We are a small machine shop that builds underwater equipment to order for student teams and diving schools. They ask us for an open-frame underwater ROV on a tether, with a camera and a gripper, for work in pools and now and then in the sea.

1. Ten a year, each for one team. It is a middle-priced product: sound parts, but nothing for show.
2. With the gripper shut it fits in 850 x 400 x 280 mm, and it weighs no more than 13 kg in air.
3. It works at 50 m, sealed to IP68.
4. It runs for half an hour on one charge at a mean draw of 140 W. The pack is 14.8 V, since teams own such chargers, and it is charged without opening the vehicle.
5. It moves ahead, sideways, up and down, and turns, all under power. Left alone it floats level and rises slowly, in fresh water and in the sea.
6. It collects plastic balls 34 mm across, which may float or sink, and doesn't lose them. It also carries objects up to 85 mm wide that weigh up to 0.5 kg in water, wherever the gripper takes hold of them.
7. The pilot sees the gripper's tips on the camera.
8. The tether is a twisted pair that ends in a shackle with an 8 mm pin. Crews lift the vehicle out by it, at up to 120 N.
9. Beginners will drive it into the pool wall at full thrust with the gripper open. That must not break it.
10. One person with hand tools reaches battery and fuses at the poolside, with all outside cables left in place.
11. A switch on the outside cuts every drive.
12. Our lathe takes nothing over 250 mm long, and there is no money for steel moulds.

**Design reasoning**

## What the pool does to it

- At 50 m the water presses with 0.5 MPa.
- A 0.5 kg catch pulls with 4.9 N.
- Half an hour at 140 W takes 70 Wh.
- Lifting puts 120 N on one point.
- A crash puts the whole forward thrust on one tip of the gripper.

## Main choices

I reckon with 30 N from each thruster, in reverse too.

| Choice | What it gives | Verdict |
|---|---|---|
| Four level thrusters at 45°, noses toward the middle, and two vertical | 4 x 30 x 0.71 = 85 N ahead or sideways; turning lever 20 mm, so 2.4 N m | taken |
| The same, each turned by 90° | lever 175 mm, 21 N m; but the jets meet 248 mm before and behind the middle, on the gripper's drive and on the tether | loses |
| Two ahead, one across, two vertical | only 30 N sideways | loses |
| Eight thrusters | powered pitch; peak 8 x 12 + 2 = 98 A, against the pack's 100 A trip | loses |
| Housing of stock 4.5 x 4 inch acrylic tube | 0.8 kg | taken |
| The same tube in aluminium | 1.0 kg more, high up, and over a litre more foam to carry it | loses |
| Servo straight on the jaws | 0.4 N m each, 4 N at 100 mm; friction 2 x 4 x 0.4 = 3.2 N, under 4.9 N | loses |
| Servo through 25:11 gearing | 0.91 N m each, 9.1 N at 100 mm; friction 7.3 N | taken |

The price of the first row is weak turning. A sideways tether pull of about 10 N at the tail (2.4 N m / 0.25 m) cancels it.

## Thrusters

A flooded outer-rotor motor needs no shaft seal. At 300 rpm/V it makes 0.032 N m/A, so 12 A gives 0.38 N m at peak; 0.25 N m is its rating. At 3,500 rpm that is 92 W on the shaft. Ideal flow through the 76 mm propeller round its 40 mm hub needs about 45 W for 30 N, so the thrust is plausible, and still to be measured.

Two flanged plain bearings run in the water. Thrust makes 30 N / 75 mm² = 0.4 MPa at 1.5 m/s, a PV of 0.6 against the grade's 0.74 dry. Three propellers turn each way.

## A housing that opens forward

All cables enter the rear cap, which stays on the frame. Tube and dome slide off forward, so the gripper's servo box may reach no higher than the tube's underside; 2.3 mm is left. The plates below count 3.5 times, so none may be over 0.5 mm too thick.

The tube is sold with its bore good to only 2.1 mm, so its ends are bored to 104. Two O-rings in each flange are squeezed by 20%. At those ends the thinnest tube has 4.75 mm of wall: 0.5 x 113.5 / (2 x 4.75) = 6 MPa. Buckling governs: 280 mm long and 4.9 mm thick between the flanges, it stands 2.42 x 3,000 x (4.9 / 113.5)^2.5 / (0.9 x 2.37) = 1.3 MPa.

Heat from the speed controllers goes through their sinks, the 6 mm tray, the rear bulkhead and the flange to the water. The camera tilts 45° either way. It weighs some 30 g, 30 mm off its axis, so it needs about 0.01 N m of the servo's 0.07.

## A cage, since friction loses balls

Each jaw is half a rim with three ribs and a hooked nose rib. The ribs stand 21 mm apart, and the widest slot at the nose is 29, so a 34 mm ball stays in.

At the tips the jaws press with only 5.5 N, and acetal would hold 2 x 5.5 x 0.4 = 4.4 N there, under 4.9. So each tip ends in 3 mm of rubber, whose foot is pressed into an undercut slot, since glue doesn't hold on acetal. A catch pulls each foot along its slot with 2.5 N. The jaws' own 5.5 N presses the rubber onto the acetal, and at a friction of 0.6 that alone holds 3.3 N. In a crash the 3 mm of acetal before that slot sees 60 x 4.5 / 16 = 17 MPa, less than the rib notches.

The servo sits in a dry box, and its shaft passes a sealed bush. Open jaws rest on a steel stop. 85 N on one tip, 103 mm to the side of its pivot, makes 8.8 N m. The stop takes that as 340 N on the jaw's heel, about 20 MPa, and the teeth and the servo see none of it.

## Weight low, foam high

Floats of 2.64 litres at 130 kg/m³ lift 2.3 kg at the top. Steel plates lie under the deck. They have 24 tapped holes for trim weights of 0.5 N: eight are fitted for fresh water, and six more serve the sea. The frame is HDPE, which weighs almost nothing in water.

## Pieces

| Pieces | Material | Process, and what it asks |
|---|---|---|
| Side plates, deck, spacers, gripper plate, shelves | HDPE, 12 mm | routed: round inside corners; edge holes drilled in a jig |
| Cradles, dome ring, rear cap, servo box and covers, heat sinks | 6061-T6 | milled |
| Flanges, penetrators, rotor hubs | 6061-T6 | turned, anodised |
| Keel, tray, rear bulkhead | 6061-T6 | laser-cut, drilled |
| Ballast, jaw stop | 316 | laser-cut, tapped |
| Trim weights | 316 | sawn from square bar |
| Shafts, collars, pivot pins, frame sleeves, pinion | 316 | turned; the pinion is hobbed |
| Tube | acrylic | sawn; too long for the lathe, so bored upright on the mill |
| Jaws, ribs | acetal | routed |
| Tip pads | nitrile rubber, 10 mm | cut from sheet by water jet; each foot is tried in its slot, and a loose one is cut anew |
| Seal bush | acetal | turned in one chucking |
| Ducts, motor bases, cones, propellers, fairing blocks | ASA | printed solid, so they can't flood |
| Front bulkhead, camera mount | PETG | printed |
| Fairings | ABS | vacuum-formed: draft of 3 to 5° |
| Floats | PVC foam | routed in two tiers |
| Two circuit boards | FR4 | etched, soldered |

Bought: motors' stators and magnet rings, bearings, servos, speed controllers, camera, modem, battery, dome, seals and the cap's fittings.

## Cables

Thruster leads run under a keel between the two cradles, tied five times, and turn up into potted penetrators. The keel's tail carries the tether's 10 mm eye, aft of the leads' loops. It is weakest at its rear screws, 76 mm from the eye, where the countersinks leave a section modulus of 90 mm³: 120 x 76 / 90 = 101 MPa, under half of 6061's yield.

## Building and opening it

Thrusters come first, then the cradles with their shelves, then the side plates. The cap goes on its cradle, the electronics on the cap, and the tube over them. Keel, fairings and the deck with the gripper follow. The shelves have slots for the cradles' screws, and the front cradle is tightened only once the housing is in, so it finds the housing's length.

For service, take out the relief valve's plug and four screws at the dome ring. Two jack screws then push the tube off its seals.

## Check against the brief

- **Volume and shop limits:** met. Nothing needs a steel mould, and the longest turned piece has 40 mm.
- **Price:** not costed; parts and hours must be priced before release.
- **Size:** met, 736 x 356 x 245 mm with keel and screw heads.
- **Mass:** met by estimate, 11.6 kg, or 12.0 with the sea's six more trim weights, against 13; to be weighed.
- **50 m, IP68:** to be tested under pressure. The foam is rated to 75 m.
- **Half an hour:** missed with an aged pack, to be tested with a fresh one. A fresh pack gives 14.8 x 5 / 140 = 0.53 h on paper, so half an hour drains it by 95%. An aged pack will fall short. With a fifth lost to age and a fifth left in, it takes 70 / (14.8 x 0.8 x 0.8) = 7.4 Ah, in a pack 140 x 7.4 / 5 = 207 mm long. Ahead of the battery's leads the tray has 195 mm, so tray and tube must grow toward the bow; the modem moves above the control board, and the trim is new.
- **Charging unopened:** not shown. The cap has a socket, used with the vent plug out, but its diode hides the pack's voltage, which many chargers look for before they start. For those a transistor switch must replace the diode.
- **Movement:** all directions are driven; thrust is to be tested. Bars between the side windows stand partly in the jets. If they cost too much thrust, the windows must be recut.
- **Level, slow rise:** to be trimmed in a tank. I expect 1.7 N of lift, good to about 1 N. Pitch has no drive, so a 0.5 kg catch may tip the nose down some 20°, or 15° with the trim weights moved aft.
- **Balls:** met while the cage is shut, missed from the second ball on. When it opens for the next ball, one that it already holds can float or sink out. A sinking ball can wedge in the 29 mm slot. Is one ball a trip enough? If not, the cage needs a pocket with a one-way mouth, still to be worked out.
- **85 mm objects:** met. With the jaws open, the bars of the front ribs stand over 130 mm apart.
- **0.5 kg anywhere:** to be tested wet. The tips' rubber needs a friction of 4.9 / (2 x 5.5) = 0.45, and more to cover what seal and teeth take from the servo. I reckon with 0.6, which holds 2 x 5.5 x 0.6 = 6.6 N. A round catch 85 mm wide spreads the tips by 15° each, so they press it outward too, and hold only 5.9 N. The bare rim just behind the rubber faces aft, and pushes a catch into the cage. At 100 mm from the pivots it holds if wet friction comes near the 0.4 that I reckon with for acetal. At the nose ribs' hooks, 137 mm out, acetal needs 4.9 / (2 x 6.6) = 0.37, which leaves little for seal and teeth, so the hooks need rubber too.
- **View of the tips:** met from 25° down, but thinly: the line of sight clears the servo box by about 1 mm there, and by 4 mm at 45°. That box hides a ball inside the cage.
- **Tether lift:** met, with 101 MPa in the keel against a yield of 240, and a 10 mm eye for the 8 mm pin.
- **Wall:** missed on paper, and to be tested. The jaw sees about 45 MPa at its rearmost rib notch, which leaves acetal little for a sharp blow. A sudden load counts double, 90 MPa, and acetal yields at about 65. Wider rims would be stiffer and draw a harder blow, which the heel must take as well. So padded bumpers on the side plates must meet the wall before the open tips do, with a stroke to be worked out from the speed of the blow; the bow gets heavier.
- **Poolside access:** met. A plug, four screws and two jack screws free the tube, and all cables stay in the rear cap.
- **Switch:** met. It opens the one transistor switch that feeds all six controllers and the control board, and through that board both servos.
- **Pool and sea water:** corrosion is to be tested. Stainless screws can seize in tapped aluminium, so those without thread lock need grease, and the vehicle a rinse after use.

## What the jaws and the pack still lack

The model that follows has none of these changes yet. Bumpers, rubber on the hooks, the charging switch and the larger pack with its longer housing hold up its release; the pocket waits for the buyer's answer.

design.py (build123d, millimetres) builds the pieces and their assembly, and ends with product, the parts list, where each made piece names the folder of its shop programs. Its other words: bodies: what moves as one, the first standing still; joins: how the copies of a body hold; joints: a tree, each at 0 in the pose drawn; stops: copies that meet at the end of a range; couples: gears, screws, belts and cables; cables: drawn only; order: each copy with the way it comes from, and how far; show: about six seconds of the product at work; yearly: how many are made in a year; spec: the ratings, loads, sizes and flows of such a product; drives: what moves each axis; tools: tool points with their payload; balances: it walks, flies, swims or balances. Part 1 of 4:

FILE: design.py
"""Open-frame underwater ROV: six thrusters, a dry housing with a dome, and a servo-driven cage gripper.

+x runs toward the stern, z is up. Left and right are seen from behind, so left is -y.
"""
from math import acos, atan2, cos, degrees, hypot, pi, radians, sin, sqrt, tan

from build123d import *


# Outlines are lists of corners: (x, y) is sharp, (x, y, r) is rounded, and (ARC, x, y) lies on an arc between its neighbours.
ARC = "arc"
SIDES = (-1, 1)
CORNERS = [(sx, sy) for sx in SIDES for sy in SIDES]
UP = (Align.CENTER, Align.CENTER, Align.MIN)
DOWN = (Align.CENTER, Align.CENTER, Align.MAX)
CLEAR = {2: 2.4, 2.2: 2.6, 2.9: 3.4, 3: 3.4, 3.5: 4, 4: 4.5, 5: 5.5}  # clearance holes, by screw
PILOT = {2.2: 1.7, 2.9: 2.3, 3.5: 2.8}  # holes for thread-forming screws
PETG_PILOT = 1.9  # and for a 2.2 screw in the more brittle PETG
CSK = {2: 4.5, 3: 6.8, 4: 9}  # countersinks for ISO 10642 heads
COARSE = {2: 0.4, 3: 0.5, 4: 0.7, 5: 0.8, 6: 1, 10: 1.5}  # pitches of metric threads
INSERT_HOLE, INSERT_LENGTH = 4, 5  # M3 heat-set inserts

# ---- Frame
PLATE = 12
HALF_WIDTH = 162  # to the inner face of a side plate
DECK_Z = 7
DECK_TOP = DECK_Z + PLATE
GRIPPER_PLATE_Z = DECK_TOP + 2 * PLATE
STACK_TOP = GRIPPER_PLATE_Z + PLATE
SHELF_Z = 158.5
SHELF_TOP = SHELF_Z + PLATE
DECK_SCREW_X = 111.5
SHELF_SCREW_X = (77, 164.5)
DOWEL_D, DOWEL_HOLE, DOWEL_IN = 10, 9.9, 12  # cross dowels are pushed into their holes, so far from the plate's edge
# A flanged sleeve round each frame screw spreads the head's load, and reaches into the other plate's edge as a dowel
PILOT_D, PILOT_PLAY, PILOT_BORE, PILOT_REACH, PILOT_FLANGE_D, PILOT_FLANGE = 7, 0.1, 5.3, 4, 12, 1
EDGE_HOLE_DEPTH = 22

SIDE_OUTLINE = [(-131, 0, 20), (127.5, 0, 20), (225, 62.5, 18), (225, 160), (ARC, 219.5, 196), (204, 232, 22), (ARC, 0, 245),
                (-192.5, 233, 20), (ARC, -207.5, 186), (-215, 136), (-215, 61, 22)]
SIDE_WINDOWS = [
    [(-120, 24, 12), (118, 24, 40), (168.5, 57, 6), (ARC, 151, 111), (129.5, 152.5, 4), (ARC, 0, 158), (-120.5, 153, 4), (ARC, -144, 104.5), (-162.5, 53, 7)],
    [(-191, 68, 5.5), (-146, 151, 6.5), (-185, 146, 10), (-191, 122, 60)],
    [(201, 57, 5), (201, 146, 11), (154, 151.5, 6.5)],
    [(-178, 191, 11), (-140, 196, 6), (-119, 222.5, 6.5), (-178, 215.5, 11)],
    [(-89, 202, 4.5), (ARC, 0, 207.5), (74.5, 209, 6), (74.5, 225, 9), (ARC, 0, 227), (-77, 224.5, 5)],
]
REAR_SLOT = ((132, 214.5), (182, 210.5), 14)
LAMP_MOUNTS = [(-203, 129.5), (-173.5, 47.5)]
LAMP_SLOT_R, LAMP_SLOT_W, LAMP_SLOT_SPAN = 8, 4, 126
LAMP_LEAD_HOLES, LAMP_LEAD_D = [(-170.5, 221), (-176, 66)], 4.5
SKID_HOLES, SKID_PITCH, SKID_Z, SKID_D = 4, 20.6, 10.3, 6.5
SPARE_PAD_Z, SPARE_PAD = 183.3, (17, 35.5)

DECK_END, DECK_CORNER = 152, 147
DECK_WINDOW = (256, 92)
DECK_SIDE_WINDOW = [(-86, 147, 7), (-82, 122, 12), (-54, 99, 20), (ARC, 0, 93), (54, 99, 20), (82, 122, 12), (86, 147, 7)]
DECK_SLOTS, DECK_SLOT_W = [((97, 89.5), (126, 106)), ((76, 90), (139, 125.5)), ((76, 105), (125, 132.5))], 5

ROW_Y, ROW_X, ROW_PITCH, ROW_HOLES, ROW_D = 65.5, -154, 10.3, 14, 4.2  # the rows of holes that set the gripper's reach
DECK_ROW = [ROW_X + k * ROW_PITCH for k in (4, 6, 9, 11)]
STACK_SCREWS = [(x, sy * ROW_Y) for x in DECK_ROW[::3] for sy in SIDES]
STACK_HALF, STACK_FRONT, STACK_REAR = 86, -165, -9
STACK_BAY_X, STACK_BAY_HALF, STACK_BAY_R = -134, 47, 30
TONGUE_HALF, TONGUE_END, SHOULDER_X = 38.5, -321, -278
INSIDE_R = 3.2  # inside corners of routed plates

BALLAST_SCREWS = [(-x, y) for x, y in STACK_SCREWS]
STACK_WASHER = (4.3, 12, 1)
# Four plates under the deck are the fixed ballast, and the nuts of the screws through it. The rear ones reach into the corners, against the gripper's weight
BALLAST_THICK, BALLAST_GAP, BALLAST_MARGIN, BALLAST_R = 6, 2, 8, 3
BALLAST_SIDE, BALLAST_WING = 84, (88, 146, 142)  # a rear plate's outer edge, and the front, rear and outer edges of its wing
# The plates reach into the deck's window with a row of tapped holes a side, for trim weights of 0.5 N each in water
# As drawn, eight of them leave 1.7 N of lift in fresh water; the sea takes six more. Moved right aft, they raise the nose 6 degrees against a heavy catch.
TRIM_BAR, TRIM_LENGTH, TRIM_PITCH, TRIM_HOLES, TRIM_PLAY = 15, 32, 17, 12, 0.5
TRIM_Y = DECK_WINDOW[1] / 2 - TRIM_PLAY - TRIM_LENGTH / 2  # the window's wall keeps a weight from turning
TRIM_X = [(k - (TRIM_HOLES - 1) / 2) * TRIM_PITCH for k in range(TRIM_HOLES)]
TRIM_WEIGHTS = [(x, sy * TRIM_Y) for x in TRIM_X[1:5] for sy in SIDES]

FRONT, REAR = 0, 1  # sizes in pairs are for the bow and the stern
SHELF_INNER, SHELF_NEAR, SHELF_FAR, SHELF_R = 62, 43, (200, 214), 15
SHELF_SCOOP_R = 52.5
CRADLE_SLOT_Y, CRADLE_SLOT_PLAY, CRADLE_WASHER = 75, 3, (5.3, 15, 1.2)  # slots let the cradles find the housing's length

# ---- Fairings and floats
FAIRING_Y, FAIRING_HALF, FAIRING_DRAFT, FAIRING_WALL = 111.5, 48, 5, 2
FAIRING_INNER_END = [(40, -10), (52, 54.5), (66, 72.5)]  # (distance from mid-length, height)
FAIRING_OUTER_END = ([(185.5, 63.5), (207, -10)], [(203, 62.5), (218, -10)])
FAIRING_R, FAIRING_END_R, FAIRING_SCOOP_R = 20, 8, 51
FAIRING_RIM_GAP = 0.3  # the blocks seat on the shelf, and the rim stands off it
FAIRING_LEAST_DRAFT = 3  # in the scoop and at the foot of the outer end
VENTS, VENT_PITCH, VENT_X, VENT_LENGTH, VENT_W = 5, 11.5, 88.5, 34, 3
VENT_CENTRES = [(VENT_X, (k - VENTS // 2) * VENT_PITCH) for k in range(VENTS)]
BLOCK_R, BLOCK_H, GLUE_GAP = 6, 12, 0.1  # a block for a screw is bonded to each end wall
FAIRING_SCREW_X = [(FAIRING_SCOOP_R + FAIRING_WALL + BLOCK_R, far - FAIRING_WALL - BLOCK_R) for far in SHELF_FAR]
PANEL_DEPTH, PANEL_FOOT, PANEL_TOP, PANEL_STEP = 0.35, 17.5, (49.5, 47), 2.5  # the outer end's panel sinks in under a narrow step, and runs out in the corners
# A float fills its fairing in two tiers: (near end, far end at bow and stern, half width, top)
FLOAT_TIERS, FLOAT_R, FLOAT_EDGE_R = [(55.5, (192, 206.5), 42.6, 30), (57, (184.5, 200.5), 40.5, 60)], 18, 12
FLOAT_HEIGHT = FLOAT_TIERS[-1][-1]
FLOAT_RELIEF = 4.5  # room for screw heads
FLOAT_GRADE = "closed-cell PVC foam H130, 130 kg/m3, rated to 75 m"

# ---- Thrusters: z runs from the nose's tip to the tail's, and the pad faces +y
LEVEL_NOSE = (102.5, 74.5, 106.5)
LEVEL_ANGLE = 45
PAD_HEIGHT, PAD_Z, PAD_DIAMOND = 52, 51, 19
VERTICAL_NOSE = (0, HALF_WIDTH - PAD_HEIGHT, 139.5)
PAD_HOLES = [(0, PAD_Z - PAD_DIAMOND / 2), (0, PAD_Z + PAD_DIAMOND / 2), (-PAD_DIAMOND / 2, PAD_Z), (PAD_DIAMOND / 2, PAD_Z)]
THRUSTER_LENGTH, HUB_R = 100, 20
DUCT_FRONT, DUCT_CREASE, DUCT_REAR = 20, 30, 72
DUCT_R, DUCT_REAR_R, THROAT_R, PROPELLER_R = 48.5, 47, 39, 38
ARM_SCREW_Z, ARM_SEAT_R, ARM_W, FOOT_W, FOOT_R, FOOT_END = 26, 48.2, 4, 8, 44.5, 31
BASE_END, BASE_WALL, WEB_Z = 38, 2.5, (32, 35)
TAIL_Z, FIN_W, FIN_R = 68, 2.4, 45
TAIL_SCREW_R, TAIL_TAB_D, TAIL_TAB = 43.3, 5, 2  # two screws free the tail cone, and with it the propeller
TAIL_SCREWS = [(0, s * TAIL_SCREW_R) for s in SIDES]
BLADES, BLADE_Z, BLADE_RISE, BLADE_TWIST, BLADE_W, BLADE_TRIM = 3, 44, 14, 70, 5.8, 2.6  # a pitch of 72
# the motor and its bearings
# Two flanged plain bearings to ISO 3547 run in the water. Both thrust faces are stainless: a flange on the shaft going forward, the collar in reverse.
# 30 N at 3500 rpm makes a PV of 0.6 MPa m/s on them, and the bearings' grade bears 0.74 even dry.
SHAFT_D, SLEEVE_D, SLEEVE_LENGTH, SLEEVE_FLANGE_D, SLEEVE_FLANGE = 5, 7, 4, 11, 1
SHAFT_PLAY, SHAFT_GRIP, SLEEVE_GRIP, SHAFT_FLANGE, HUB_LEAD_IN = 0.06, 0.04, 0.08, 1, 0.3  # shaft and collar shut the sleeves in by their flanges
BEARING_TUBE_D = 11
STATOR_D, STATOR_Z, STATOR_LENGTH, WINDING = 28, 43, 12, 2.5
RING_D, RING_WALL, RING_Z, MAGNETS = 35, 1.2, 41, 12
ROTOR_HUB_Z, ROTOR_RIM_Z, ROTOR_END, PROPELLER_END = 59, 61, 64, 67
THRUST_FACE_Z = ROTOR_HUB_Z - SHAFT_FLANGE
BEARING_TUBE_END = THRUST_FACE_Z - SLEEVE_FLANGE
ROTOR_SCREW_R = 10
# Air leaves, and water flows past both bearings and the stator, by holes in the base's web, the rotor's end and the tail's tip
FLUSH_D, ROTOR_FLUSH_R, TAIL_VENT_D = 4, 7.5, 2.5
WEB_FLUSH_D, WEB_FLUSH_R, WEB_FLUSH_ANGLES = 2.4, 16.9, [a for a in range(0, 360, 30) if a % 90]
COLLAR_D, COLLAR_LENGTH, END_PLAY = 12, 6, 0.4
COLLAR_KEY_ANGLE = 225  # a hole in the base lets the key reach the collar's set screw
COLLAR_Z = WEB_Z[0] - SLEEVE_FLANGE - END_PLAY - COLLAR_LENGTH
NOSE_SCREW_R, NOSE_SEAT_Z = 14, 16
LEAD_D, LEAD_R = 5, 11  # the motor's lead, and how far from the axis it leaves
LEAD_CUP_D, LEAD_CUP_WALL = 6.5, 1.2  # resin in this cup takes the lead's pull off the windings
# The cup opens into a trough, in which the windings' ends stand. One pour fills both, buries the three joints and bonds to the stator's coat
TROUGH_R, TROUGH_WALL, TROUGH_RIM, STATOR_SEAT_R = 14.4, 1.2, 42, 6.5
# At both ends of a lead the jacket stops inside the resin. The cores go on singly, each bared and tinned solid for a length, so no water creeps along
CORE_D, CORE_R, MOTOR_JACKET, PORT_JACKET = 1.7, 1.2, 12, 13

# ---- Housing: its pieces have z along the tube
AXIS_Z = 181
HOUSING_D, TUBE_WALL, SEAL_BORE, SEAL_DEPTH = 114.3, 6.35, 104, 23
OUTSIDE_TOLERANCE, BORE_TOLERANCE = 0.8, 2.1  # as the tube is sold, either way
LEAST_BORE = HOUSING_D - 2 * TUBE_WALL - BORE_TOLERANCE
TUBE_FRONT, TUBE_LENGTH, TUBE_CHAMFER, SEAL_LEAD_IN, RAMP = -144, 318, 0.5, 0.8, 30  # seals ride in on ramps of so many degrees
LIP, PISTON, PISTON_D, FLANGE_BORE = 6, 19, 103.7, 86  # the piston leaves the tube room to shrink in the cold
FRONT_FACE = TUBE_FRONT - LIP
REAR_FACE = TUBE_FRONT + TUBE_LENGTH + LIP
CAP_CIRCLE, TRAY_CIRCLE = 108, 94
RING_THICK, CAP_THICK = 9.5, 5
DOME_R, DOME_WALL, DOME_RIM_D, DOME_RIM = 47, 3.75, 101, 3
LUG_R, LUG_HOLE_R, LUG_ANGLES, LUG_HOLE_ANGLES = 66.5, 63.3, (25.5, 50.5), (30, 46.5)  # degrees under the level
LUG_HOLES = [(s * LUG_HOLE_R * cos(radians(a)), -LUG_HOLE_R * sin(radians(a))) for s in SIDES for a in LUG_HOLE_ANGLES]
SEAL_CORD, SEAL_GROOVE_D, SEAL_GROOVE_W, SEAL_GROOVE_Z = 2.5, 100, 3.3, (10.5, 16.5)
FACE_CORD, FACE_GROOVE_D, FACE_GROOVE_W, FACE_GROOVE_DEPTH = 2, 91, 2.8, 1.6
CAP_SPIGOT = 3
JACK_ANGLES, JACK_LENGTH, JACK_GAP = (30, 210), 25, 0.5  # two screws in the rear flange's lip push the tube off its seals
PORT_D, PORT_SEAT_D, PORT_SEAT_DEPTH, PORT_CIRCLE_R, PORT_INNER = 10.2, 14.2, 1.2, 32.5, 12.4  # for M10 x 1.5 penetrators
PENETRATOR_AF, PENETRATOR_HEAD, PENETRATOR_SHANK, PENETRATOR_BORE, POTTING_D, POTTING_DEPTH = 16, 8, 16, 6, 9, 6
CRADLE_THICK, CRADLE_HALF, CRADLE_WING = 12, 82, 6.5
CRADLE_R = (HOUSING_D + OUTSIDE_TOLERANCE) / 2 + 0.2  # the largest tube slides through
CRADLE_X = (FRONT_FACE + CRADLE_THICK / 2, REAR_FACE - CRADLE_THICK / 2)
# A keel joins the cradles. The leads are tied under it, and the tether pulls at its eye, on the middle and near the level thrusters' height
KEEL_DROP, KEEL_THICK, KEEL_HALF, KEEL_NOSE_HALF, KEEL_END_HALF, KEEL_SCREW_Y, KEEL_PLAY = 65.3, 5, 19.5, 13.5, 12, 6.5, 2
KEEL_CHAMFER = 0.4  # on both faces, for the hand, the leads and their ties
KEEL_Z = AXIS_Z - KEEL_DROP - KEEL_THICK
EYE_X, EYE_D = 250, 10  # the eye lies aft of the leads' loops and of the side plates, so the tether swings clear of both
TIE_X, TIE_W, TIE_THICK, LANE_PITCH = (-105, -18, 22, 90, 150), 4.8, 1.2, 5.1

# ---- Inside the housing
# Heat goes from the speed controllers through their sinks, the tray, the rear bulkhead, the flange and the rear cap to the water.
# The front bulkhead and all that the tray carries pass the tube's least bore. The rear bulkhead lies in the tube's bored end.
BULKHEAD_D, BULKHEAD_BORE, BULKHEAD, EAR_W = (LEAST_BORE - 1, 100.6), (80, 84), 4, (11, 8)
TRAY_REAR = REAR_FACE - LIP - PISTON - BULKHEAD
TRAY_LENGTH, TRAY_HALF, TRAY_THICK = 232, (38, 49), 6  # leads pass beside its narrow front
TRAY_FRONT, TRAY_Z = TRAY_REAR - TRAY_LENGTH, AXIS_Z - TRAY_THICK
TRAY_SHOULDER_X, TRAY_NOTCH_X, TRAY_NOTCH_HALF = 84, 124, 33  # leads come up through the notch
TRAY_WINDOW_X, TRAY_WINDOW = 14, (32, 34)
TRAY_SCREW_Y, TRAY_SCREW_Z = ((17,), (37, 45.5)), TRAY_Z + TRAY_THICK / 2
BOARD_THICK, BOARD_SPACER, BOARD_MARGIN, BOARD_HOLE = 1.6, (3.2, 6, 5), 4, 3.2
BOARD_Z = AXIS_Z + BOARD_SPACER[2]
CONTROL_X, CONTROL_SIZE = -45, (66, 72)  # the compass stands at the bow, and all heavy leads at the stern
POWER_X, POWER_SIZE = 38, (82, 72)
ESC_X, ESC_SIZE, ESC_PITCH, ESC_TAPE = 104, (32, 7, 17), 10, 0.1
SINK_Y, SINK_BASE, SINK_FIN, SINK_SCREW_PITCH = 29.5, 7, 11, 20
SINK_SLOT = ESC_SIZE[1] + 2 * ESC_TAPE
SINK_SIZE = (ESC_SIZE[0], 4 * ESC_PITCH - SINK_SLOT, SINK_BASE + SINK_FIN)
ESC_Y = [sy * SINK_Y + k * ESC_PITCH for sy in SIDES for k in (-1, 0, 1)]
ESC_Z = AXIS_Z + SINK_BASE
BULLET_D, BULLET_PIN, BULLET_SLEEVE, BULLET_Z = 3.5, 7, (4.6, 10), (3.5, 8.5, 13.5)  # 3.5 bullet plugs, which pass a port and its nut one by one
BATTERY_X, BATTERY_SIZE, BATTERY_PAD = 44, (140, 45, 34), 2  # a foam pad keeps the pack off the tray's edges and its heat
BATTERY_Z = TRAY_Z - BATTERY_PAD - BATTERY_SIZE[2]
STRAP_X, STRAP_W, STRAP_THICK, STRAP_SLOT = (-14, 74), 16, 1.2, 5
MODEM_X, MODEM_SIZE = -54, (50, 40, 14)
# where the plugs stand on each board, from its middle
CONTROL_PLUGS = {"power": (17.1, -20), "modem": (10, -31), "gripper": (12, 30.2), "leak": (-1, 31), "depth": (15.5, -9.5), "tilt": (-14, -31)}
POWER_PLUGS = {"battery": (37.5, 0), "control": (-34, -20), "switch": (33, 23), "charge": (33, -20)}
TILT_PLUG_PITCH = 2  # JST PH: no other lead in the housing has a plug of this series
SIGNAL_PLUG_X, OUTLET_X, OUTLET_Y = 27, -6, [-25, -15, -5, 5, 15, 25]
XT90_PITCH, XT90_HEIGHT = 10.9, 10.5
# The camera tilts about the dome's centre. Its plate stands well behind that axis, so it rises as it looks down: through the dome's middle, past the ring,
# and over the servo box to the jaws' tips. Servo, horn and cheek stay outside the lens's 80 degrees.
TILT_X, CAMERA, CAMERA_HOLES, LENS_D, LENS_LENGTH = FRONT_FACE - DOME_RIM, 38, 29, 14, 17
CAMERA_PLATE, CAMERA_PLATE_THICK, CAMERA_BOARD = 25, 2, 31  # along x, from the tilt axis
CHEEK_Y, CHEEK, CHEEK_HALF, HORN_SCREW_X = -11, 3, (4, 9), (6, 12)  # half the cheek's height at the horn and at the plate
TILT_CASE, TILT_CASE_Y, TILT_OFFSET, TILT_TAB_Y, TILT_TAB_PITCH = (23, 22, 12), -19, 5.5, -25, 28
TILT_ARM, TILT_RANGE = (8, 20), 45

# ---- Gripper
BOX_X, BOX_SIZE, BOX_HEIGHT, BOX_R = -275, (27, 48), 66.5, 4
BOX_SCREW_Z, BOX_SCREW_WIDE, BOX_SCREW_NARROW = 3, 13.5, 5.5
BOX_ROOM, BOX_ROOM_R = (20.5, 42.5), 3.2
# Each cover seals in a bore of its own and stops on its floor. The mouth is wider, so that the O-ring passes the screw holes untouched
BOX_SEAL, BOX_SEAL_R, MOUTH_RELIEF, MOUTH_DEPTH, COVER_HEAD, COVER_PLAY = (22, 43), 4.5, 0.5, 5.2, 5, 0.1
MOUTH_WALL = (BOX_SIZE[0] - BOX_SEAL[0]) / 2 - MOUTH_RELIEF
PRY_W, PRY_DEPTH, PRY_HOLE = 5, 4.5, (3, 4, 2.7)  # a notch in the rear wall bares a hole (diameter, depth, place) by which the upper cover is levered out
LOWER_COVER, UPPER_COVER, COVER_GROOVE_Z, COVER_GROOVE_W, COVER_GROOVE, COVER_CORD = 12, 11, 8, 2, 1.2, 1.5
BOSS_D, BOSS_LENGTH, FOOT_SCREW_Y = 20.5, 9, (-5.5, -13.5)
# The lead leaves over the servo's foot, by a compression gland in a rib on the rear wall
BOX_LEAD_Z, BOX_RIB, BOX_RIB_W, BOX_RIB_R, BOX_RIB_TOP = 52, 3, 11, 9.2, 60
GLAND_D, GLAND_SHANK, GLAND_AF, GLAND_LENGTH, GLAND_BORE = 6, 7, 10, 18, 3.9
GLAND_X = BOX_SIZE[0] / 2 + BOX_RIB
SERVO_SOCKET, SERVO_SOCKET_Y, SERVO_PAD_SIZE, SERVO_PAD_Y = (8, 6, 5), 15, (16, 14), -11
SERVO_CASE, SPLINE_D, SPLINE_ROOT, SPLINE_TEETH, SPLINE_Z = (20.2, 40.3, 37), 5.9, 5.4, 25, (6, 10)  # a standard servo with a 25T spline
DRIVE_D, DRIVE_HEAD_D, DRIVE_ROOM_D, DRIVE_HEX, DRIVE_HEAD_Z = 8, 10, 11.5, 6, (1, 9.5)
BEARING_D, BEARING_W, BEARING_GRIP, SEAT_GRIP = 16, 5, 0.01, 0.005  # a 688 bearing, in an N7 bore and on a k5 seat
# The seal bush is the shaft's lower bearing. Its flange lies between the boss and a ledge in the gripper plate, and its nose takes the pinion's thrust
BUSH_PLAY, JOURNAL_PLAY, BUSH_FLANGE, BUSH_NOSE_D, BUSH_END, LEDGE = 0.04, 0.06, 1.2, 14, -12.5, 1.5
BUSH_CORD, BUSH_GROOVE_D, BUSH_GROOVE_W, BUSH_GROOVE_Z = 1.5, 13.5, 2, -6.7
SHAFT_CORD, SHAFT_GROOVE_D, SHAFT_GROOVE_W, SHAFT_GROOVE_Z = 1.8, 11, 2.2, -9.5
# The pinion drives a sector on the right jaw at 25:11, and that jaw drives the left one at 1:1.
MODULE, BACKLASH, PINION_W = 2, 0.1, 9
PINION, SECTOR, JAW_WHEEL = (11, 0.4), (25, -0.4), (18, 0)  # teeth of the whole wheel, and profile shift
GRIPPER_RATIO = SECTOR[0] / PINION[0]
SECTOR_GAPS = [-20 + k * 360 / SECTOR[0] for k in range(5)]  # angles of the gaps between teeth, from +x
JAW_WHEEL_GAPS = {side: [first + k * 360 / JAW_WHEEL[0] for k in range(5)] for side, first in ((1, -130), (-1, -120))}
SECTOR_RUN_OUT, SECTOR_ROOM = 15, 50  # degrees; the left jaw is cut back to its roots where the sector swings past
DRIVE_CENTRES = MODULE * (PINION[0] + SECTOR[0]) / 2
SERVO_Y = 10
PIVOT_Y = MODULE * JAW_WHEEL[0] / 2
PIVOT_X = BOX_X - sqrt(DRIVE_CENTRES**2 - (PIVOT_Y - SERVO_Y)**2)
JAW_THICK, JAW_GAP, JAW_LOBE_R, JAW_OPENING = 10, 0.3, 17, 45
SERVO_TRAVEL = GRIPPER_RATIO * JAW_OPENING
JAW_Z = GRIPPER_PLATE_Z - JAW_GAP - JAW_THICK
CAGE_Z = JAW_Z + JAW_THICK / 2
JAW_TIP, RIM_OUT, RIM_IN, NOSE_OUT, NOSE_IN = -474, 65, 50, 46, 31
HEEL = [(-305.5, 41), (-314, RIM_OUT)]  # a jaw's rear edge
JAW_OUTLINE = [(JAW_TIP, 0), (-464.5, 0), (ARC, -459, 18), (-448, NOSE_IN), (-424, NOSE_IN), (-411, RIM_IN, 3), (-331, RIM_IN, 3),
               (-326.5, PIVOT_Y), (-310, PIVOT_Y), (-308, 37), *HEEL, (-418, RIM_OUT), (-425.5, NOSE_OUT, 1.5), (-466, NOSE_OUT, 22), (ARC, -472, 22)]
# Each tip ends in a rubber face, whose foot sits in an undercut slot
TIP_FACE, TIP_NECK, TIP_FOOT_D, TIP_FOOT, TIP_GRIP = 3, 3, 4.5, (-468.3, 7.5), 0.08
# A plate under the tongue stops each open jaw by its heel, so that a push on the tips goes into the frame and not through the teeth and the servo
STOP_THICK, STOP_LAND, STOP_CLEAR = 4, (3.5, 8), 1.5  # the land runs from and to so far along the heel
STOP_BACK = [(-247, TONGUE_HALF, 6), (-236, 4, 10), (-262, -27, 10)]
STOP_SCREWS = [(-267.5, -19.5), (-245, 5), (-253.5, 31)]
RIB_X = [-402 + 31 * k for k in range(3)]
RIB_OUT, RIB_IN, RIB_HALF, RIB_BARS, RIB_GAP = 59, 51.5, 35, (10, 7), 3.3
NOSE_RIB_X = {1: -441, -1: -430}  # staggered, so that their hooks pass each other
NOSE_RIB_OUT, NOSE_RIB_IN, RIB_THREAD = 42.5, 34, 9.5
HOOK_TOP, HOOK_PAST = 2, 2  # the hooks lean in and pass each other over the rims' mid-plane, so the shut nose lets no ball over 31 out
NOSE_RIB_OUTLINE = [(5, 39), (5, 31), (ARC, 25.5, 22), (NOSE_RIB_IN, 3), (NOSE_RIB_IN, -5), (ARC, 31, -14.5), (23, -21), (ARC, 14.5, -17.5), (12, -6), (4.5, HOOK_TOP, 2),
                    (-HOOK_PAST - 1.5, HOOK_TOP, 1), (7, -10, 8), (7, -18), (ARC, 5, -25), (-HOOK_PAST, -29), (-HOOK_PAST, -31), (5, -30.5, 6), (10, -27, 4), (29, -27.5),
                    (ARC, 38, -19), (NOSE_RIB_OUT, -5), (NOSE_RIB_OUT, 8), (ARC, 29.5, 29)]
NOTCH_PLAY, RELIEF_R = 0.3, 1.4
RIB_LAP, RIB_SWELL = 4, 3.5  # ribs and rims are halved into each other, and a rib swells behind its notch
PIVOT_D, PIVOT_HEAD_D, PIVOT_HEAD, PIVOT_PLAY, PIVOT_THREAD, PIVOT_WASHER = 10, 18, 2, 0.15, 10, (6.4, 18, 1.6)
BALL_D, BALL_X, BALL_Y = 34, -408.5, 4.5
BALL_Z = CAGE_Z + RIB_HALF - RIB_BARS[0] - sqrt((BALL_D / 2)**2 - (RIB_X[0] - JAW_THICK / 2 - BALL_X)**2)  # it floats up against the first rib


def polar(r, angle):
    return r * cos(radians(angle)), r * sin(radians(angle))


def outline(corners):
    """The face inside a list of corners."""
    with BuildSketch(mode=Mode.PRIVATE) as sketch:
        with BuildLine():
            for k, a in enumerate(corners):
                b, c = corners[(k + 1) % len(corners)], corners[(k + 2) % len(corners)]
                if b[0] == ARC:
                    ThreePointArc(a[:2], b[1:], c[:2])
                elif a[0] != ARC:
                    Line(a[:2], b[:2])
        make_face()
        for x, y, r in (c for c in corners if len(c) == 3 and c[0] != ARC):
            fillet(sketch.vertices().sort_by_distance((x, y, 0))[0], r)
    face = sketch.face()
    return face if face.normal_at().Z > 0 else -face


def flipped(corners):
    """The same corners on the other side of the x axis."""
    return [(ARC, c[1], -c[2]) if c[0] == ARC else (c[0], -c[1], *c[2:]) for c in reversed(corners)]


def inside_corners(face):
    """The sharp hollow corners of a face's outline, which a cutter leaves round."""
    probe = lambda v, angle: face.is_inside(Vector(v) + Vector(*polar(0.05, angle), 0))
    return [v for v in face.outer_wire().vertices() if sum(probe(v, a) for a in range(3, 360, 10)) > 20]


def slot(a, b, width):
    """A slot whose ends are centred on a and b."""
    return SlotCenterPoint(((a[0] + b[0]) / 2, (a[1] + b[1]) / 2), b, width, mode=Mode.PRIVATE).face()


def turned(corners):
    """A solid of revolution about z, from corners (r, z)."""
    return Solid.revolve(Plane.XZ * outline(corners), 360, Axis.Z)


def bore(at, along, d, depth, point=True):
    """The room that a drill leaves."""
    tip = depth + 0.3 * d * point
    return Plane(at, z_dir=along) * turned([(0, 0), (d / 2, 0), (d / 2, depth), (0, tip)])


def level_place(sx, sy):
    """Where a level thruster hangs: nose toward the middle, pad up."""
    dx, dy = polar(1, LEVEL_ANGLE)
    flow = Vector(sx * dx, sy * dy, 0)
    return Plane((sx * LEVEL_NOSE[0], sy * LEVEL_NOSE[1], LEVEL_NOSE[2]), Vector(0, 0, 1).cross(flow), flow).location


def vertical_place(sy):
    return Plane((0, sy * VERTICAL_NOSE[1], VERTICAL_NOSE[2]), (sy, 0, 0), (0, 0, 1)).location


SHELF_PAD_HOLES = [tuple((level_place(1, 1) * Pos(x, PAD_HEIGHT, z)).position)[:2] for x, z in PAD_HOLES]


# ---------------------------------------------------------------- frame

def make_side_plate():
    with BuildPart() as part:
        with BuildSketch():
            add(outline(SIDE_OUTLINE))
            add([outline(window) for window in SIDE_WINDOWS], mode=Mode.SUBTRACT)
            add(slot(*REAR_SLOT), mode=Mode.SUBTRACT)
            for centre in LAMP_MOUNTS:
                for middle in (90, 270):
                    with BuildLine(mode=Mode.PRIVATE) as arc:
                        CenterArc(centre, LAMP_SLOT_R, middle - LAMP_SLOT_SPAN / 2, LAMP_SLOT_SPAN)
                    SlotArc(arc.edge(), LAMP_SLOT_W, mode=Mode.SUBTRACT)
        extrude(amount=PLATE)
        with Locations([(s * x, SHELF_Z + PLATE / 2) for x in SHELF_SCREW_X for s in SIDES], [(s * DECK_SCREW_X, DECK_Z + PLATE / 2) for s in SIDES]):
            Hole(PILOT_D / 2)
        with Locations([(x, VERTICAL_NOSE[2] + z) for x, z in PAD_HOLES]):
            Hole(CLEAR[3] / 2)
        with Locations((0, SPARE_PAD_Z)), GridLocations(*SPARE_PAD, 2, 2):
            Hole(CLEAR[3] / 2)
        with Locations(LAMP_LEAD_HOLES):
            Hole(LAMP_LEAD_D / 2)
        with Locations((0, SKID_Z)), GridLocations(SKID_PITCH, 0, SKID_HOLES, 1):
            Hole(SKID_D / 2)
    return part.part


DECK_EDGE_HOLES = [((sx * DECK_SCREW_X, sy * HALF_WIDTH, PLATE / 2), (0, -sy, 0)) for sx, sy in CORNERS]
SHELF_EDGE_HOLES = [((x, HALF_WIDTH, PLATE / 2), (0, -1, 0)) for x in SHELF_SCREW_X]
EDGE_BORES = [(PILOT_D, PILOT_REACH + 0.5), (CLEAR[5], EDGE_HOLE_DEPTH)]  # (diameter, depth) for the sleeve and the screw


def make_deck():
    with BuildPart() as part:
        with BuildSketch():
            add(outline([(DECK_CORNER, -HALF_WIDTH, 8), (ARC, DECK_END, 0), (DECK_CORNER, HALF_WIDTH, 8),
                         (-DECK_CORNER, HALF_WIDTH, 8), (ARC, -DECK_END, 0), (-DECK_CORNER, -HALF_WIDTH, 8)]))
            RectangleRounded(*DECK_WINDOW, INSIDE_R, mode=Mode.SUBTRACT)
            add([outline(DECK_SIDE_WINDOW), outline(flipped(DECK_SIDE_WINDOW))], mode=Mode.SUBTRACT)
            add([slot(*(flipped(ends) if sy < 0 else ends), DECK_SLOT_W) for ends in DECK_SLOTS for sy in SIDES], mode=Mode.SUBTRACT)
        extrude(amount=PLATE)
        with Locations([(x, sy * ROW_Y) for x in DECK_ROW for sy in SIDES]):
            Hole(ROW_D / 2)
        with Locations([(-x, sy * ROW_Y) for x in DECK_ROW for sy in SIDES]):
            Hole(CLEAR[5] / 2)
        with Locations([(sx * DECK_SCREW_X, sy * (HALF_WIDTH - DOWEL_IN)) for sx, sy in CORNERS]):
            Hole(DOWEL_HOLE / 2)
        for size in EDGE_BORES:
            add([bore(at, along, *size) for at, along in DECK_EDGE_HOLES], mode=Mode.SUBTRACT)
    return part.part


STACK_FORK = [(STACK_REAR, STACK_HALF), (STACK_REAR, STACK_BAY_HALF), (STACK_BAY_X, STACK_BAY_HALF, STACK_BAY_R)]
ROW = [(ROW_X + k * ROW_PITCH, sy * ROW_Y) for k in range(ROW_HOLES) for sy in SIDES]


def make_spacer_plate():
    half = [(STACK_FRONT, STACK_HALF), *STACK_FORK]
    with BuildPart() as part:
        with BuildSketch():
            add(outline(half + flipped(half)))
        extrude(amount=PLATE)
        with Locations([(x, sy * ROW_Y) for x in DECK_ROW for sy in SIDES]):
            Hole(ROW_D / 2)
    return part.part


def make_gripper_plate():
    half = [(TONGUE_END, TONGUE_HALF, 5), (SHOULDER_X, TONGUE_HALF, INSIDE_R), (ARC, -270.5, 62), (-251, STACK_HALF, 25), *STACK_FORK]
    with BuildPart() as part:
        with BuildSketch():
            add(outline(half + flipped(half)))
        extrude(amount=PLATE)
        with Locations(ROW):
            Hole(ROW_D / 2)
        with Locations([(PIVOT_X, sy * PIVOT_Y) for sy in SIDES]):
            Hole(PIVOT_D / 2)
        with Locations((BOX_X, SERVO_Y, PLATE)):
            CounterBoreHole(BUSH_NOSE_D / 2 + 0.3, BOSS_D / 2 + 0.1, PLATE - LEDGE)
        with Locations([Location((BOX_X, y, 0), (180, 0, 0)) for y in FOOT_SCREW_Y]):
            CounterSinkHole(CLEAR[3] / 2, CSK[3] / 2, counter_sink_angle=90)
        with Locations([(x, y, PLATE) for x, y in STOP_SCREWS]):
            CounterSinkHole(ROW_D / 2, CSK[4] / 2, counter_sink_angle=90)
    return part.part


BALLAST_HOLES = [{4: [(x, y) for x, y in screws if y > 0], 5: [(x, TRIM_Y) for x in TRIM_X if x * way > 0]}
                 for screws, way in zip((STACK_SCREWS, BALLAST_SCREWS), SIDES)]  # at the bow and the stern, by thread
RAIL_IN, RAIL_OUT, ARM_OUT = TRIM_Y - BALLAST_MARGIN, TRIM_Y + BALLAST_MARGIN, ROW_Y + BALLAST_MARGIN


def ballast_plate(end, corners):
    """Drawn where it lies on the right side; turned over, it serves the left."""
    with BuildPart(mode=Mode.PRIVATE) as part:
        with BuildSketch():
            add(outline([(*corner, BALLAST_R) for corner in corners]))
        extrude(amount=BALLAST_THICK)
        for d, places in BALLAST_HOLES[end].items():
            with Locations(places):
                Hole(d / 2)  # tapped
    return part.part


def make_ballast():
    a, b, c, d = (x + s * BALLAST_MARGIN for x in DECK_ROW[::3] for s in SIDES)
    return ballast_plate(FRONT, [(a, RAIL_IN), (-BALLAST_GAP / 2, RAIL_IN), (-BALLAST_GAP / 2, RAIL_OUT), (d, RAIL_OUT), (d, ARM_OUT), (c, ARM_OUT), (c, RAIL_OUT),
                                 (b, RAIL_OUT), (b, ARM_OUT), (a, ARM_OUT)])


def make_rear_ballast():
    rail_end, wing_in = TRIM_X[-1] + BALLAST_MARGIN, ROW_Y - BALLAST_MARGIN
    front, rear, out = BALLAST_WING
    return ballast_plate(REAR, [(BALLAST_GAP / 2, RAIL_IN), (rail_end, RAIL_IN), (rail_end, wing_in), (rear, wing_in), (rear, out), (front, out),
                                (front, BALLAST_SIDE), (BALLAST_GAP / 2, BALLAST_SIDE)])


def make_trim_weight():
    """A length of square bar along z; its screw runs along x."""
    with BuildPart() as part:
        Box(TRIM_BAR, TRIM_BAR, TRIM_LENGTH)
        with Locations(Plane.YZ):
            Hole(CLEAR[5] / 2)
    return part.part


PILOT_PROFILE = [((PILOT_D - PILOT_PLAY) / 2 - 0.3, -PLATE - PILOT_REACH), ((PILOT_D - PILOT_PLAY) / 2, 0.6 - PLATE - PILOT_REACH), ((PILOT_D - PILOT_PLAY) / 2, 0),
                 (PILOT_FLANGE_D / 2, 0)]


def make_frame_sleeve():
    """z = 0 is the flange's underside."""
    with BuildPart() as part:
        add(turned([(0, -PLATE - PILOT_REACH), *PILOT_PROFILE, (PILOT_FLANGE_D / 2, PILOT_FLANGE), (0, PILOT_FLANGE)]))
        Hole(PILOT_BORE / 2)
    return part.part


def shelf(end):
    """Drawn at +x and +y; turned round or over, it serves both sides."""
    with BuildPart(mode=Mode.PRIVATE) as part:
        with BuildSketch():
            add(outline([(SHELF_NEAR, SHELF_INNER, 4), (SHELF_FAR[end], SHELF_INNER, SHELF_R), (SHELF_FAR[end], HALF_WIDTH, SHELF_R), (SHELF_NEAR, HALF_WIDTH, 4)]))
            with Locations(VERTICAL_NOSE[:2]):
                Circle(SHELF_SCOOP_R, mode=Mode.SUBTRACT)
            with Locations((abs(CRADLE_X[end]), CRADLE_SLOT_Y)):
                SlotCenterToCenter(CRADLE_SLOT_PLAY, CLEAR[5], mode=Mode.SUBTRACT)
        extrude(amount=PLATE)
        with Locations(SHELF_PAD_HOLES):
            Hole(CLEAR[3] / 2)
        with Locations([(x, FAIRING_Y) for x in FAIRING_SCREW_X[end]]):
            Hole(CLEAR[3.5] / 2)
        with Locations([(x, HALF_WIDTH - DOWEL_IN) for x in SHELF_SCREW_X]):
            Hole(DOWEL_HOLE / 2)
        for size in EDGE_BORES:
            add([bore(at, along, *size) for at, along in SHELF_EDGE_HOLES], mode=Mode.SUBTRACT)
    return part.part


def make_front_shelf():
    return shelf(FRONT)


def make_rear_shelf():
    return shelf(REAR)


def fairing_body(end, inset, foot=0):
    """The fairing's outer form, or the room that lies inset under it; it runs on by foot below the rim."""
    lean, slight, high = tan(radians(FAIRING_DRAFT)), tan(radians(FAIRING_LEAST_DRAFT)), 80
    half, far, scoop = FAIRING_HALF - inset, SHELF_FAR[end] - inset, FAIRING_SCOOP_R + inset
    with BuildPart(mode=Mode.PRIVATE) as body:
        with BuildSketch(Plane.XZ) as side:
            add(outline(FAIRING_INNER_END + FAIRING_OUTER_END[end]))
            if inset:
                offset(amount=-inset, kind=Kind.INTERSECTION)
            fillet(side.vertices().sort_by_distance((*FAIRING_INNER_END[1], 0))[0], 25 - inset)
        extrude(amount=high, both=True)
        with BuildSketch(Plane.YZ):
            Polygon((-half - 20 * lean, -20), (half + 20 * lean, -20), (half - high * lean, high), (high * lean - half, high), align=None)
        extrude(amount=2 * SHELF_FAR[end], mode=Mode.INTERSECT)
        fillet([e for e in body.edges() if e.center().X > VENT_X and e.center().Z > 0], FAIRING_R - inset)
        inner_end = [e for e in body.edges() if e.bounding_box().max.X < VENT_X and e.center().Z > 0]
        fillet([e for e in inner_end if e.bounding_box().size.Y < half or e.center().Z > 65], FAIRING_END_R - inset)
        with BuildSketch(Plane.XZ):
            Polygon((0, -foot), (far + foot * slight, -foot), (far - high * slight, high), (0, high), align=None)
        extrude(amount=high, both=True, mode=Mode.INTERSECT)
        Cone(scoop - high * slight, scoop + high * slight, 2 * high, mode=Mode.SUBTRACT)
        (x0, z0), (x1, z1) = FAIRING_OUTER_END[end]
        on_end = lambda z, deep=0: (x0 + (x1 - x0) * (z - z0) / (z1 - z0) - inset * hypot(x1 - x0, z1 - z0) / (z0 - z1) - deep, z)
        with BuildSketch(Plane.XZ):
            Polygon(on_end(PANEL_FOOT), (far + 5, PANEL_FOOT), on_end(PANEL_TOP[end], -5), on_end(PANEL_TOP[end]), on_end(PANEL_TOP[end] - PANEL_STEP, PANEL_DEPTH), align=None)
        extrude(amount=FAIRING_HALF, both=True, mode=Mode.SUBTRACT)
    return body.part


def fairing(end):
    with BuildPart(mode=Mode.PRIVATE) as part:
        add(fairing_body(end, 0, -FAIRING_RIM_GAP))
        add(fairing_body(end, FAIRING_WALL), mode=Mode.SUBTRACT)
        with BuildSketch(Plane.XY.offset(FLOAT_HEIGHT)):
            with Locations(VENT_CENTRES):
                SlotOverall(VENT_LENGTH, VENT_W)
        extrude(amount=FAIRING_R, mode=Mode.SUBTRACT)
    return part.part


def make_front_fairing():
    return fairing(FRONT)


def make_rear_fairing():
    return fairing(REAR)


def make_fairing_block():
    """Drawn about its screw; the fairing's wall lies toward +x."""
    face = BLOCK_R - GLUE_GAP
    with BuildPart() as part:
        with BuildSketch(Plane.XZ):
            Polygon((0, 0), (face, 0), (face - BLOCK_H * tan(radians(FAIRING_LEAST_DRAFT)), BLOCK_H), (0, BLOCK_H), align=None)
        extrude(amount=BLOCK_R, both=True)
        with BuildSketch():
            add(outline([(0, BLOCK_R), (ARC, -BLOCK_R, 0), (0, -BLOCK_R)]))
        extrude(amount=BLOCK_H)
        Hole(PILOT[3.5] / 2)
    return part.part


FLOAT_POCKETS = [[*(((abs(x), sy * (FAIRING_Y - CRADLE_SLOT_Y)), 18) for sy in SIDES), ((sum(x for x, _ in SHELF_PAD_HOLES) / 4, 0), 32)] for x in CRADLE_X]  # (centre, diameter)
FLOAT_NOTCH_W, FLOAT_NOTCH_H = 2 * (BLOCK_R + GLUE_GAP), BLOCK_H + GLUE_GAP


def float_notches(end):
    """Room for the fairing's two blocks."""
    return [slot((x, 0), (x + way * FLOAT_NOTCH_W, 0), FLOAT_NOTCH_W) for x, way in zip(FAIRING_SCREW_X[end], SIDES)]


def foam_float(end):
    notches = float_notches(end)
    with BuildPart(mode=Mode.PRIVATE) as part:
        for near, far, half, top in FLOAT_TIERS:
            with BuildSketch():
                with Locations(((near + far[end]) / 2, 0)):
                    RectangleRounded(far[end] - near, 2 * half, FLOAT_R)
            extrude(amount=top)
        fillet(part.edges().group_by(Axis.Z)[-1], FLOAT_EDGE_R)
        with BuildSketch():
            add(notches)
        extrude(amount=FLOAT_NOTCH_H, mode=Mode.SUBTRACT)
        for centre, d in FLOAT_POCKETS[end]:
            with Locations(centre):
                Hole(d / 2, FLOAT_RELIEF)
    return part.part


def make_front_float():
    return foam_float(FRONT)


def make_rear_float():
    return foam_float(REAR)


# ---------------------------------------------------------------- thruster

def make_duct():
    with BuildPart() as part:
        add(turned([(44.5, DUCT_FRONT), (47.5, DUCT_FRONT), (ARC, 48.3, 23), (DUCT_R, DUCT_CREASE), (DUCT_REAR_R, DUCT_REAR), (44, DUCT_REAR),
                    (ARC, 40.6, 66), (THROAT_R, 58.5), (THROAT_R, 34), (ARC, 40.5, 26.5)]))
        with BuildSketch(Plane.XZ.offset(-PAD_HEIGHT)):
            with Locations((0, PAD_Z)):
                RectangleRounded(PAD_DIAMOND + 5, PAD_DIAMOND + 5, 5, rotation=45)
        extrude(amount=PAD_HEIGHT - 44.5, taper=-10)
        add([bore((x, PAD_HEIGHT, z), (0, -1, 0), INSERT_HOLE, INSERT_LENGTH + 2, False) for x, z in PAD_HOLES], mode=Mode.SUBTRACT)
        with BuildSketch(Plane.XY.offset(DUCT_FRONT)):
            with PolarLocations(0, 2, angular_range=180):
                Rectangle(2 * FOOT_R + 0.3, FOOT_W + 0.4)
        extrude(amount=FOOT_END - DUCT_FRONT, mode=Mode.SUBTRACT)
        with BuildSketch(Plane.XY.offset(TAIL_Z)):
            with PolarLocations(0, 2, angular_range=180):
                Rectangle(2 * FIN_R + 0.3, FIN_W + 0.3)
            with Locations(TAIL_SCREWS):
                Circle(TAIL_TAB_D / 2 + 0.15)
        extrude(amount=DUCT_REAR - TAIL_Z, mode=Mode.SUBTRACT)
        add([bore((x, y, TAIL_Z), (0, 0, -1), PILOT[2.2], 5.2, False) for x, y in TAIL_SCREWS], mode=Mode.SUBTRACT)
        for angle in range(0, 360, 90):
            out = Vector(*polar(1, angle), 0)
            add(bore(out * ARM_SEAT_R + Vector(0, 0, ARM_SCREW_Z), -out, CLEAR[2.9], 5), mode=Mode.SUBTRACT)
            add(bore(out * ARM_SEAT_R + Vector(0, 0, ARM_SCREW_Z), out, 6, 2), mode=Mode.SUBTRACT)
    return part.part


NOSE_SCREWS = [polar(NOSE_SCREW_R, a) for a in (0, 180)]

def make_motor_base():
    arm = [(-ARM_W / 4, DUCT_FRONT), (ARM_W / 4, DUCT_FRONT), (ARM_W / 2, DUCT_FRONT + 2, 3), (ARM_W / 2, FOOT_END - 4, 6), (0.6, FOOT_END),
           (-0.6, FOOT_END), (-ARM_W / 2, FOOT_END - 4, 6), (-ARM_W / 2, DUCT_FRONT + 2, 3)]
    with BuildPart() as part:
        for plane in (Plane.XZ, Plane.YZ):
            with BuildSketch(plane):
                add(outline(arm))
            extrude(amount=FOOT_R - 1, both=True)
        with Locations((0, 0, DUCT_FRONT)):
            with PolarLocations((FOOT_R + THROAT_R - 2) / 2, 4):
                Box(FOOT_R - THROAT_R + 2, FOOT_W, FOOT_END - DUCT_FRONT, align=UP)
            Cylinder(HUB_R, BASE_END - DUCT_FRONT, align=UP)
            Cylinder(HUB_R - BASE_WALL, WEB_Z[0] - DUCT_FRONT, align=UP, mode=Mode.SUBTRACT)
            with Locations(NOSE_SCREWS):
                Cylinder(4, WEB_Z[0] - DUCT_FRONT, align=UP)
        with Locations((0, 0, WEB_Z[1])):
            Cylinder(HUB_R - BASE_WALL, BASE_END - WEB_Z[1], align=UP, mode=Mode.SUBTRACT)
            Cylinder(TROUGH_R + TROUGH_WALL, TROUGH_RIM - WEB_Z[1], align=UP)
            Cylinder(TROUGH_R, TROUGH_RIM - WEB_Z[1], align=UP, mode=Mode.SUBTRACT)
            Cylinder(STATOR_SEAT_R, STATOR_Z - WEB_Z[1], align=UP)
            Cylinder(BEARING_TUBE_D / 2 - 0.1, BEARING_TUBE_END - WEB_Z[1], align=UP)
        with Locations((0, LEAD_R, DUCT_FRONT)):
            Cylinder(LEAD_CUP_D / 2 + LEAD_CUP_WALL, WEB_Z[0] - DUCT_FRONT, align=UP)
        chamfer(part.edges().sort_by(Axis.Z)[-1], 0.4)
        Hole(SLEEVE_D / 2)
        with Locations((0, LEAD_R)):
            Hole(LEAD_CUP_D / 2)
        with Locations([polar(WEB_FLUSH_R, a) for a in WEB_FLUSH_ANGLES]):
            Hole(WEB_FLUSH_D / 2)
        add([bore((x, y, DUCT_FRONT), (0, 0, 1), PILOT[2.9], 10, False) for x, y in NOSE_SCREWS], mode=Mode.SUBTRACT)
        add(bore((0, 0, COLLAR_Z + COLLAR_LENGTH / 2), (*polar(1, COLLAR_KEY_ANGLE), 0), 4, HUB_R + 1, False), mode=Mode.SUBTRACT)
        for angle in range(0, 360, 90):
            out = Vector(*polar(1, angle), 0)
            add(bore(out * FOOT_R + Vector(0, 0, ARM_SCREW_Z), -out, PILOT[2.9], 6.5, False), mode=Mode.SUBTRACT)
    return part.part


CORES = [polar(CORE_R, 90 + 120 * k) for k in range(3)]


def windings():
    with BuildPart(mode=Mode.PRIVATE) as part:
        with Locations((0, 0, STATOR_Z - WINDING)), PolarLocations(10.3, 9, 10):
            Box(5.4, 4.4, STATOR_LENGTH + 2 * WINDING, align=UP)
    return part.solids()


def make_lead_potting():
    """Epoxy as it sets in the base's cup and trough, round the lead's jacket, its cores, their joints and the windings' ends."""
    with BuildPart() as part:
        with BuildSketch(Plane.XY.offset(WEB_Z[1])):
            Circle(TROUGH_R - 0.02)
            Circle(STATOR_SEAT_R + 0.02, mode=Mode.SUBTRACT)
        extrude(amount=TROUGH_RIM - WEB_Z[1])
        with Locations((0, LEAD_R, DUCT_FRONT)):
            Cylinder(LEAD_CUP_D / 2 - 0.02, WEB_Z[1] - DUCT_FRONT, align=UP)
            Cylinder(LEAD_D / 2, MOTOR_JACKET, align=UP, mode=Mode.SUBTRACT)
            with Locations(CORES):
                Cylinder(CORE_D / 2, STATOR_Z - WINDING - DUCT_FRONT, align=UP, mode=Mode.SUBTRACT)
        add(windings(), mode=Mode.SUBTRACT)
    return part.part


def make_nose_cone():
    with BuildPart() as part:
        add(turned([(0, 0), (ARC, 4.5, 0.9), (9, 3.2), (ARC, 16.8, 10.3), (HUB_R, DUCT_FRONT), (0, DUCT_FRONT)]))
        add(turned([(0, 8), (7, 16), (7, DUCT_FRONT), (0, DUCT_FRONT)]), mode=Mode.SUBTRACT)
        with Locations(NOSE_SCREWS):
            Hole(CLEAR[2.9] / 2)
        with BuildSketch():
            add([slot((x, y), (2 * x, y), 6.2) for x, y in NOSE_SCREWS])
        extrude(amount=NOSE_SEAT_Z, mode=Mode.SUBTRACT)
        with Locations((0, LEAD_R)):
            Hole(LEAD_D / 2 + 0.5)
    return part.part


def make_tail_cone():
    fin = [(HUB_R - 2, TAIL_Z), (FIN_R, TAIL_Z), (FIN_R, DUCT_REAR), (ARC, 31, 74.5), (HUB_R - 2, 79.5)]
    with BuildPart() as part:
        add(turned([(0, TAIL_Z), (HUB_R, TAIL_Z), (HUB_R, 73), (ARC, 15.5, 87), (4, 98.5), (ARC, 2.1, 99.6), (0, THRUSTER_LENGTH)]))
        for angle in range(0, 360, 90):
            with BuildSketch(Plane.XZ.rotated((0, 0, angle))):
                add(outline(fin))
            extrude(amount=FIN_W / 2, both=True)
        with Locations([(x, y, TAIL_Z) for x, y in TAIL_SCREWS]):
            Cylinder(TAIL_TAB_D / 2, TAIL_TAB, align=UP)
            Hole(CLEAR[2.2] / 2)
        with Locations([(x, y, TAIL_Z + TAIL_TAB) for x, y in TAIL_SCREWS]):
            Cylinder(TAIL_TAB_D / 2, DUCT_REAR - TAIL_Z, align=UP, mode=Mode.SUBTRACT)
        add(turned([(0, TAIL_Z), (16, TAIL_Z), (16, 75), (0, 93)]), mode=Mode.SUBTRACT)
        Hole(TAIL_VENT_D / 2, THRUSTER_LENGTH)
    return part.part


ROTOR_FLUSH = [polar(ROTOR_FLUSH_R, 45 + 90 * k) for k in range(4)]


def propeller(hand):
    """A cup over the rotor with three helical blades; hand is 1 for a right-handed one."""
    with BuildSketch(Plane.XY.offset(BLADE_Z), mode=Mode.PRIVATE) as section:
        add(outline([(HUB_R - 1.5, -BLADE_W / 2), (PROPELLER_R - 0.1, -BLADE_W / 2), (ARC, PROPELLER_R, 0), (PROPELLER_R - 0.1, BLADE_W / 2), (HUB_R - 1.5, BLADE_W / 2)]))
    blade = Solid.extrude_linear_with_rotation(section.sketch.face(), (0, 0, BLADE_Z), (0, 0, BLADE_RISE), hand * BLADE_TWIST)
    for angle, side in ((0, -hand), (hand * BLADE_TWIST, hand)):  # both edges are blunted
        outward = Vector(*polar(1, angle + side * 90), 0)
        blade = blade.split(Plane(outward * (BLADE_W / 2 - BLADE_TRIM), z_dir=-outward))
    with BuildPart(mode=Mode.PRIVATE) as part:
        add(turned([(RING_D / 2 + 0.15, BASE_END + 1), (HUB_R, BASE_END + 1), (HUB_R, PROPELLER_END), (0, PROPELLER_END), (0, ROTOR_END), (RING_D / 2 + 0.15, ROTOR_END)]))
        add([blade.rotate(Axis.Z, k * 360 / BLADES + 30 - hand * BLADE_TWIST / 2) for k in range(BLADES)])
        with Locations([(s * ROTOR_SCREW_R, 0) for s in SIDES]):
            Hole(CLEAR[3] / 2)
        with Locations(ROTOR_FLUSH):
            Hole(FLUSH_D / 2, PROPELLER_END)
    return part.part


def make_right_propeller():
    return propeller(1)


def make_left_propeller():
    return propeller(-1)


ROTOR_SPIGOT_R = RING_D / 2 - RING_WALL - 0.03


def make_rotor_hub():
    spigot = ROTOR_SPIGOT_R
    with BuildPart() as part:
        add(turned([(0, ROTOR_HUB_Z), (spigot - 0.4, ROTOR_HUB_Z), (spigot, ROTOR_HUB_Z + 0.4), (spigot, ROTOR_RIM_Z), (RING_D / 2, ROTOR_RIM_Z),
                    (RING_D / 2, ROTOR_END - 0.4), (RING_D / 2 - 0.4, ROTOR_END), (0, ROTOR_END)]))
        Hole(SHAFT_D / 2, ROTOR_END)
        chamfer(part.edges().group_by(Axis.Z)[0].sort_by(SortBy.RADIUS)[0], HUB_LEAD_IN)
        with Locations([(s * ROTOR_SCREW_R, 0) for s in SIDES]):
            Hole(3 / 2, ROTOR_END)  # tapped M3
        with Locations(ROTOR_FLUSH):
            Hole(FLUSH_D / 2, ROTOR_END)
    return part.part


SHAFT_R, SHAFT_SEAT_R = (SHAFT_D - SHAFT_PLAY) / 2, (SHAFT_D + SHAFT_GRIP) / 2
SHAFT_PROFILE = [(SHAFT_R - 0.4, COLLAR_Z - 1), (SHAFT_R, COLLAR_Z - 0.6), (SHAFT_R, THRUST_FACE_Z), (SLEEVE_FLANGE_D / 2, THRUST_FACE_Z)]
SHAFT_SEAT = [(SLEEVE_FLANGE_D / 2, ROTOR_HUB_Z), (SHAFT_SEAT_R, ROTOR_HUB_Z), (SHAFT_SEAT_R, ROTOR_END - 0.4), (SHAFT_SEAT_R - 0.3, ROTOR_END)]


def make_motor_shaft():
    """The hub is pressed home against its flange, whose other face takes the forward thrust."""
    with BuildPart() as part:
        add(turned([(0, SHAFT_PROFILE[0][1]), *SHAFT_PROFILE, *SHAFT_SEAT, (0, ROTOR_END)]))  # the seat in the hub is knurled, and drawn smooth
    return part.part


def make_sleeve_bearing():
    """z = 0 is the flange's back, and the sleeve points along +z."""
    r = (SLEEVE_D + SLEEVE_GRIP) / 2
    with BuildPart() as part:
        add(turned([(0, -SLEEVE_FLANGE), (SLEEVE_FLANGE_D / 2, -SLEEVE_FLANGE), (SLEEVE_FLANGE_D / 2, 0), (r, 0), (r, SLEEVE_LENGTH - 0.5),
                    (r - 0.3, SLEEVE_LENGTH), (0, SLEEVE_LENGTH)]))
        Hole(SHAFT_D / 2)
        chamfer(part.edges().group_by(Axis.Z)[0].sort_by(SortBy.RADIUS)[0], 0.2)
    return part.part


def make_shaft_collar():
    with BuildPart() as part:
        Cylinder(COLLAR_D / 2, COLLAR_LENGTH, align=UP)
        chamfer(part.edges().group_by(Axis.Z)[-1], 0.3)
        Hole(SHAFT_D / 2)
        add(bore((0, 0, COLLAR_LENGTH / 2), (1, 0, 0), 3, COLLAR_D), mode=Mode.SUBTRACT)  # tapped M3
    return part.part


def make_stator():
    """Nine wound teeth under a coat of epoxy."""
    with BuildPart() as part:
        with Locations((0, 0, STATOR_Z)):
            Cylinder(STATOR_D / 2, STATOR_LENGTH, align=UP)
            with PolarLocations(STATOR_D / 2, 9, 30):
                Box(10, 1.6, STATOR_LENGTH, align=UP, mode=Mode.SUBTRACT)
        add(windings())
        Hole(BEARING_TUBE_D / 2, ROTOR_END)
    return part.part
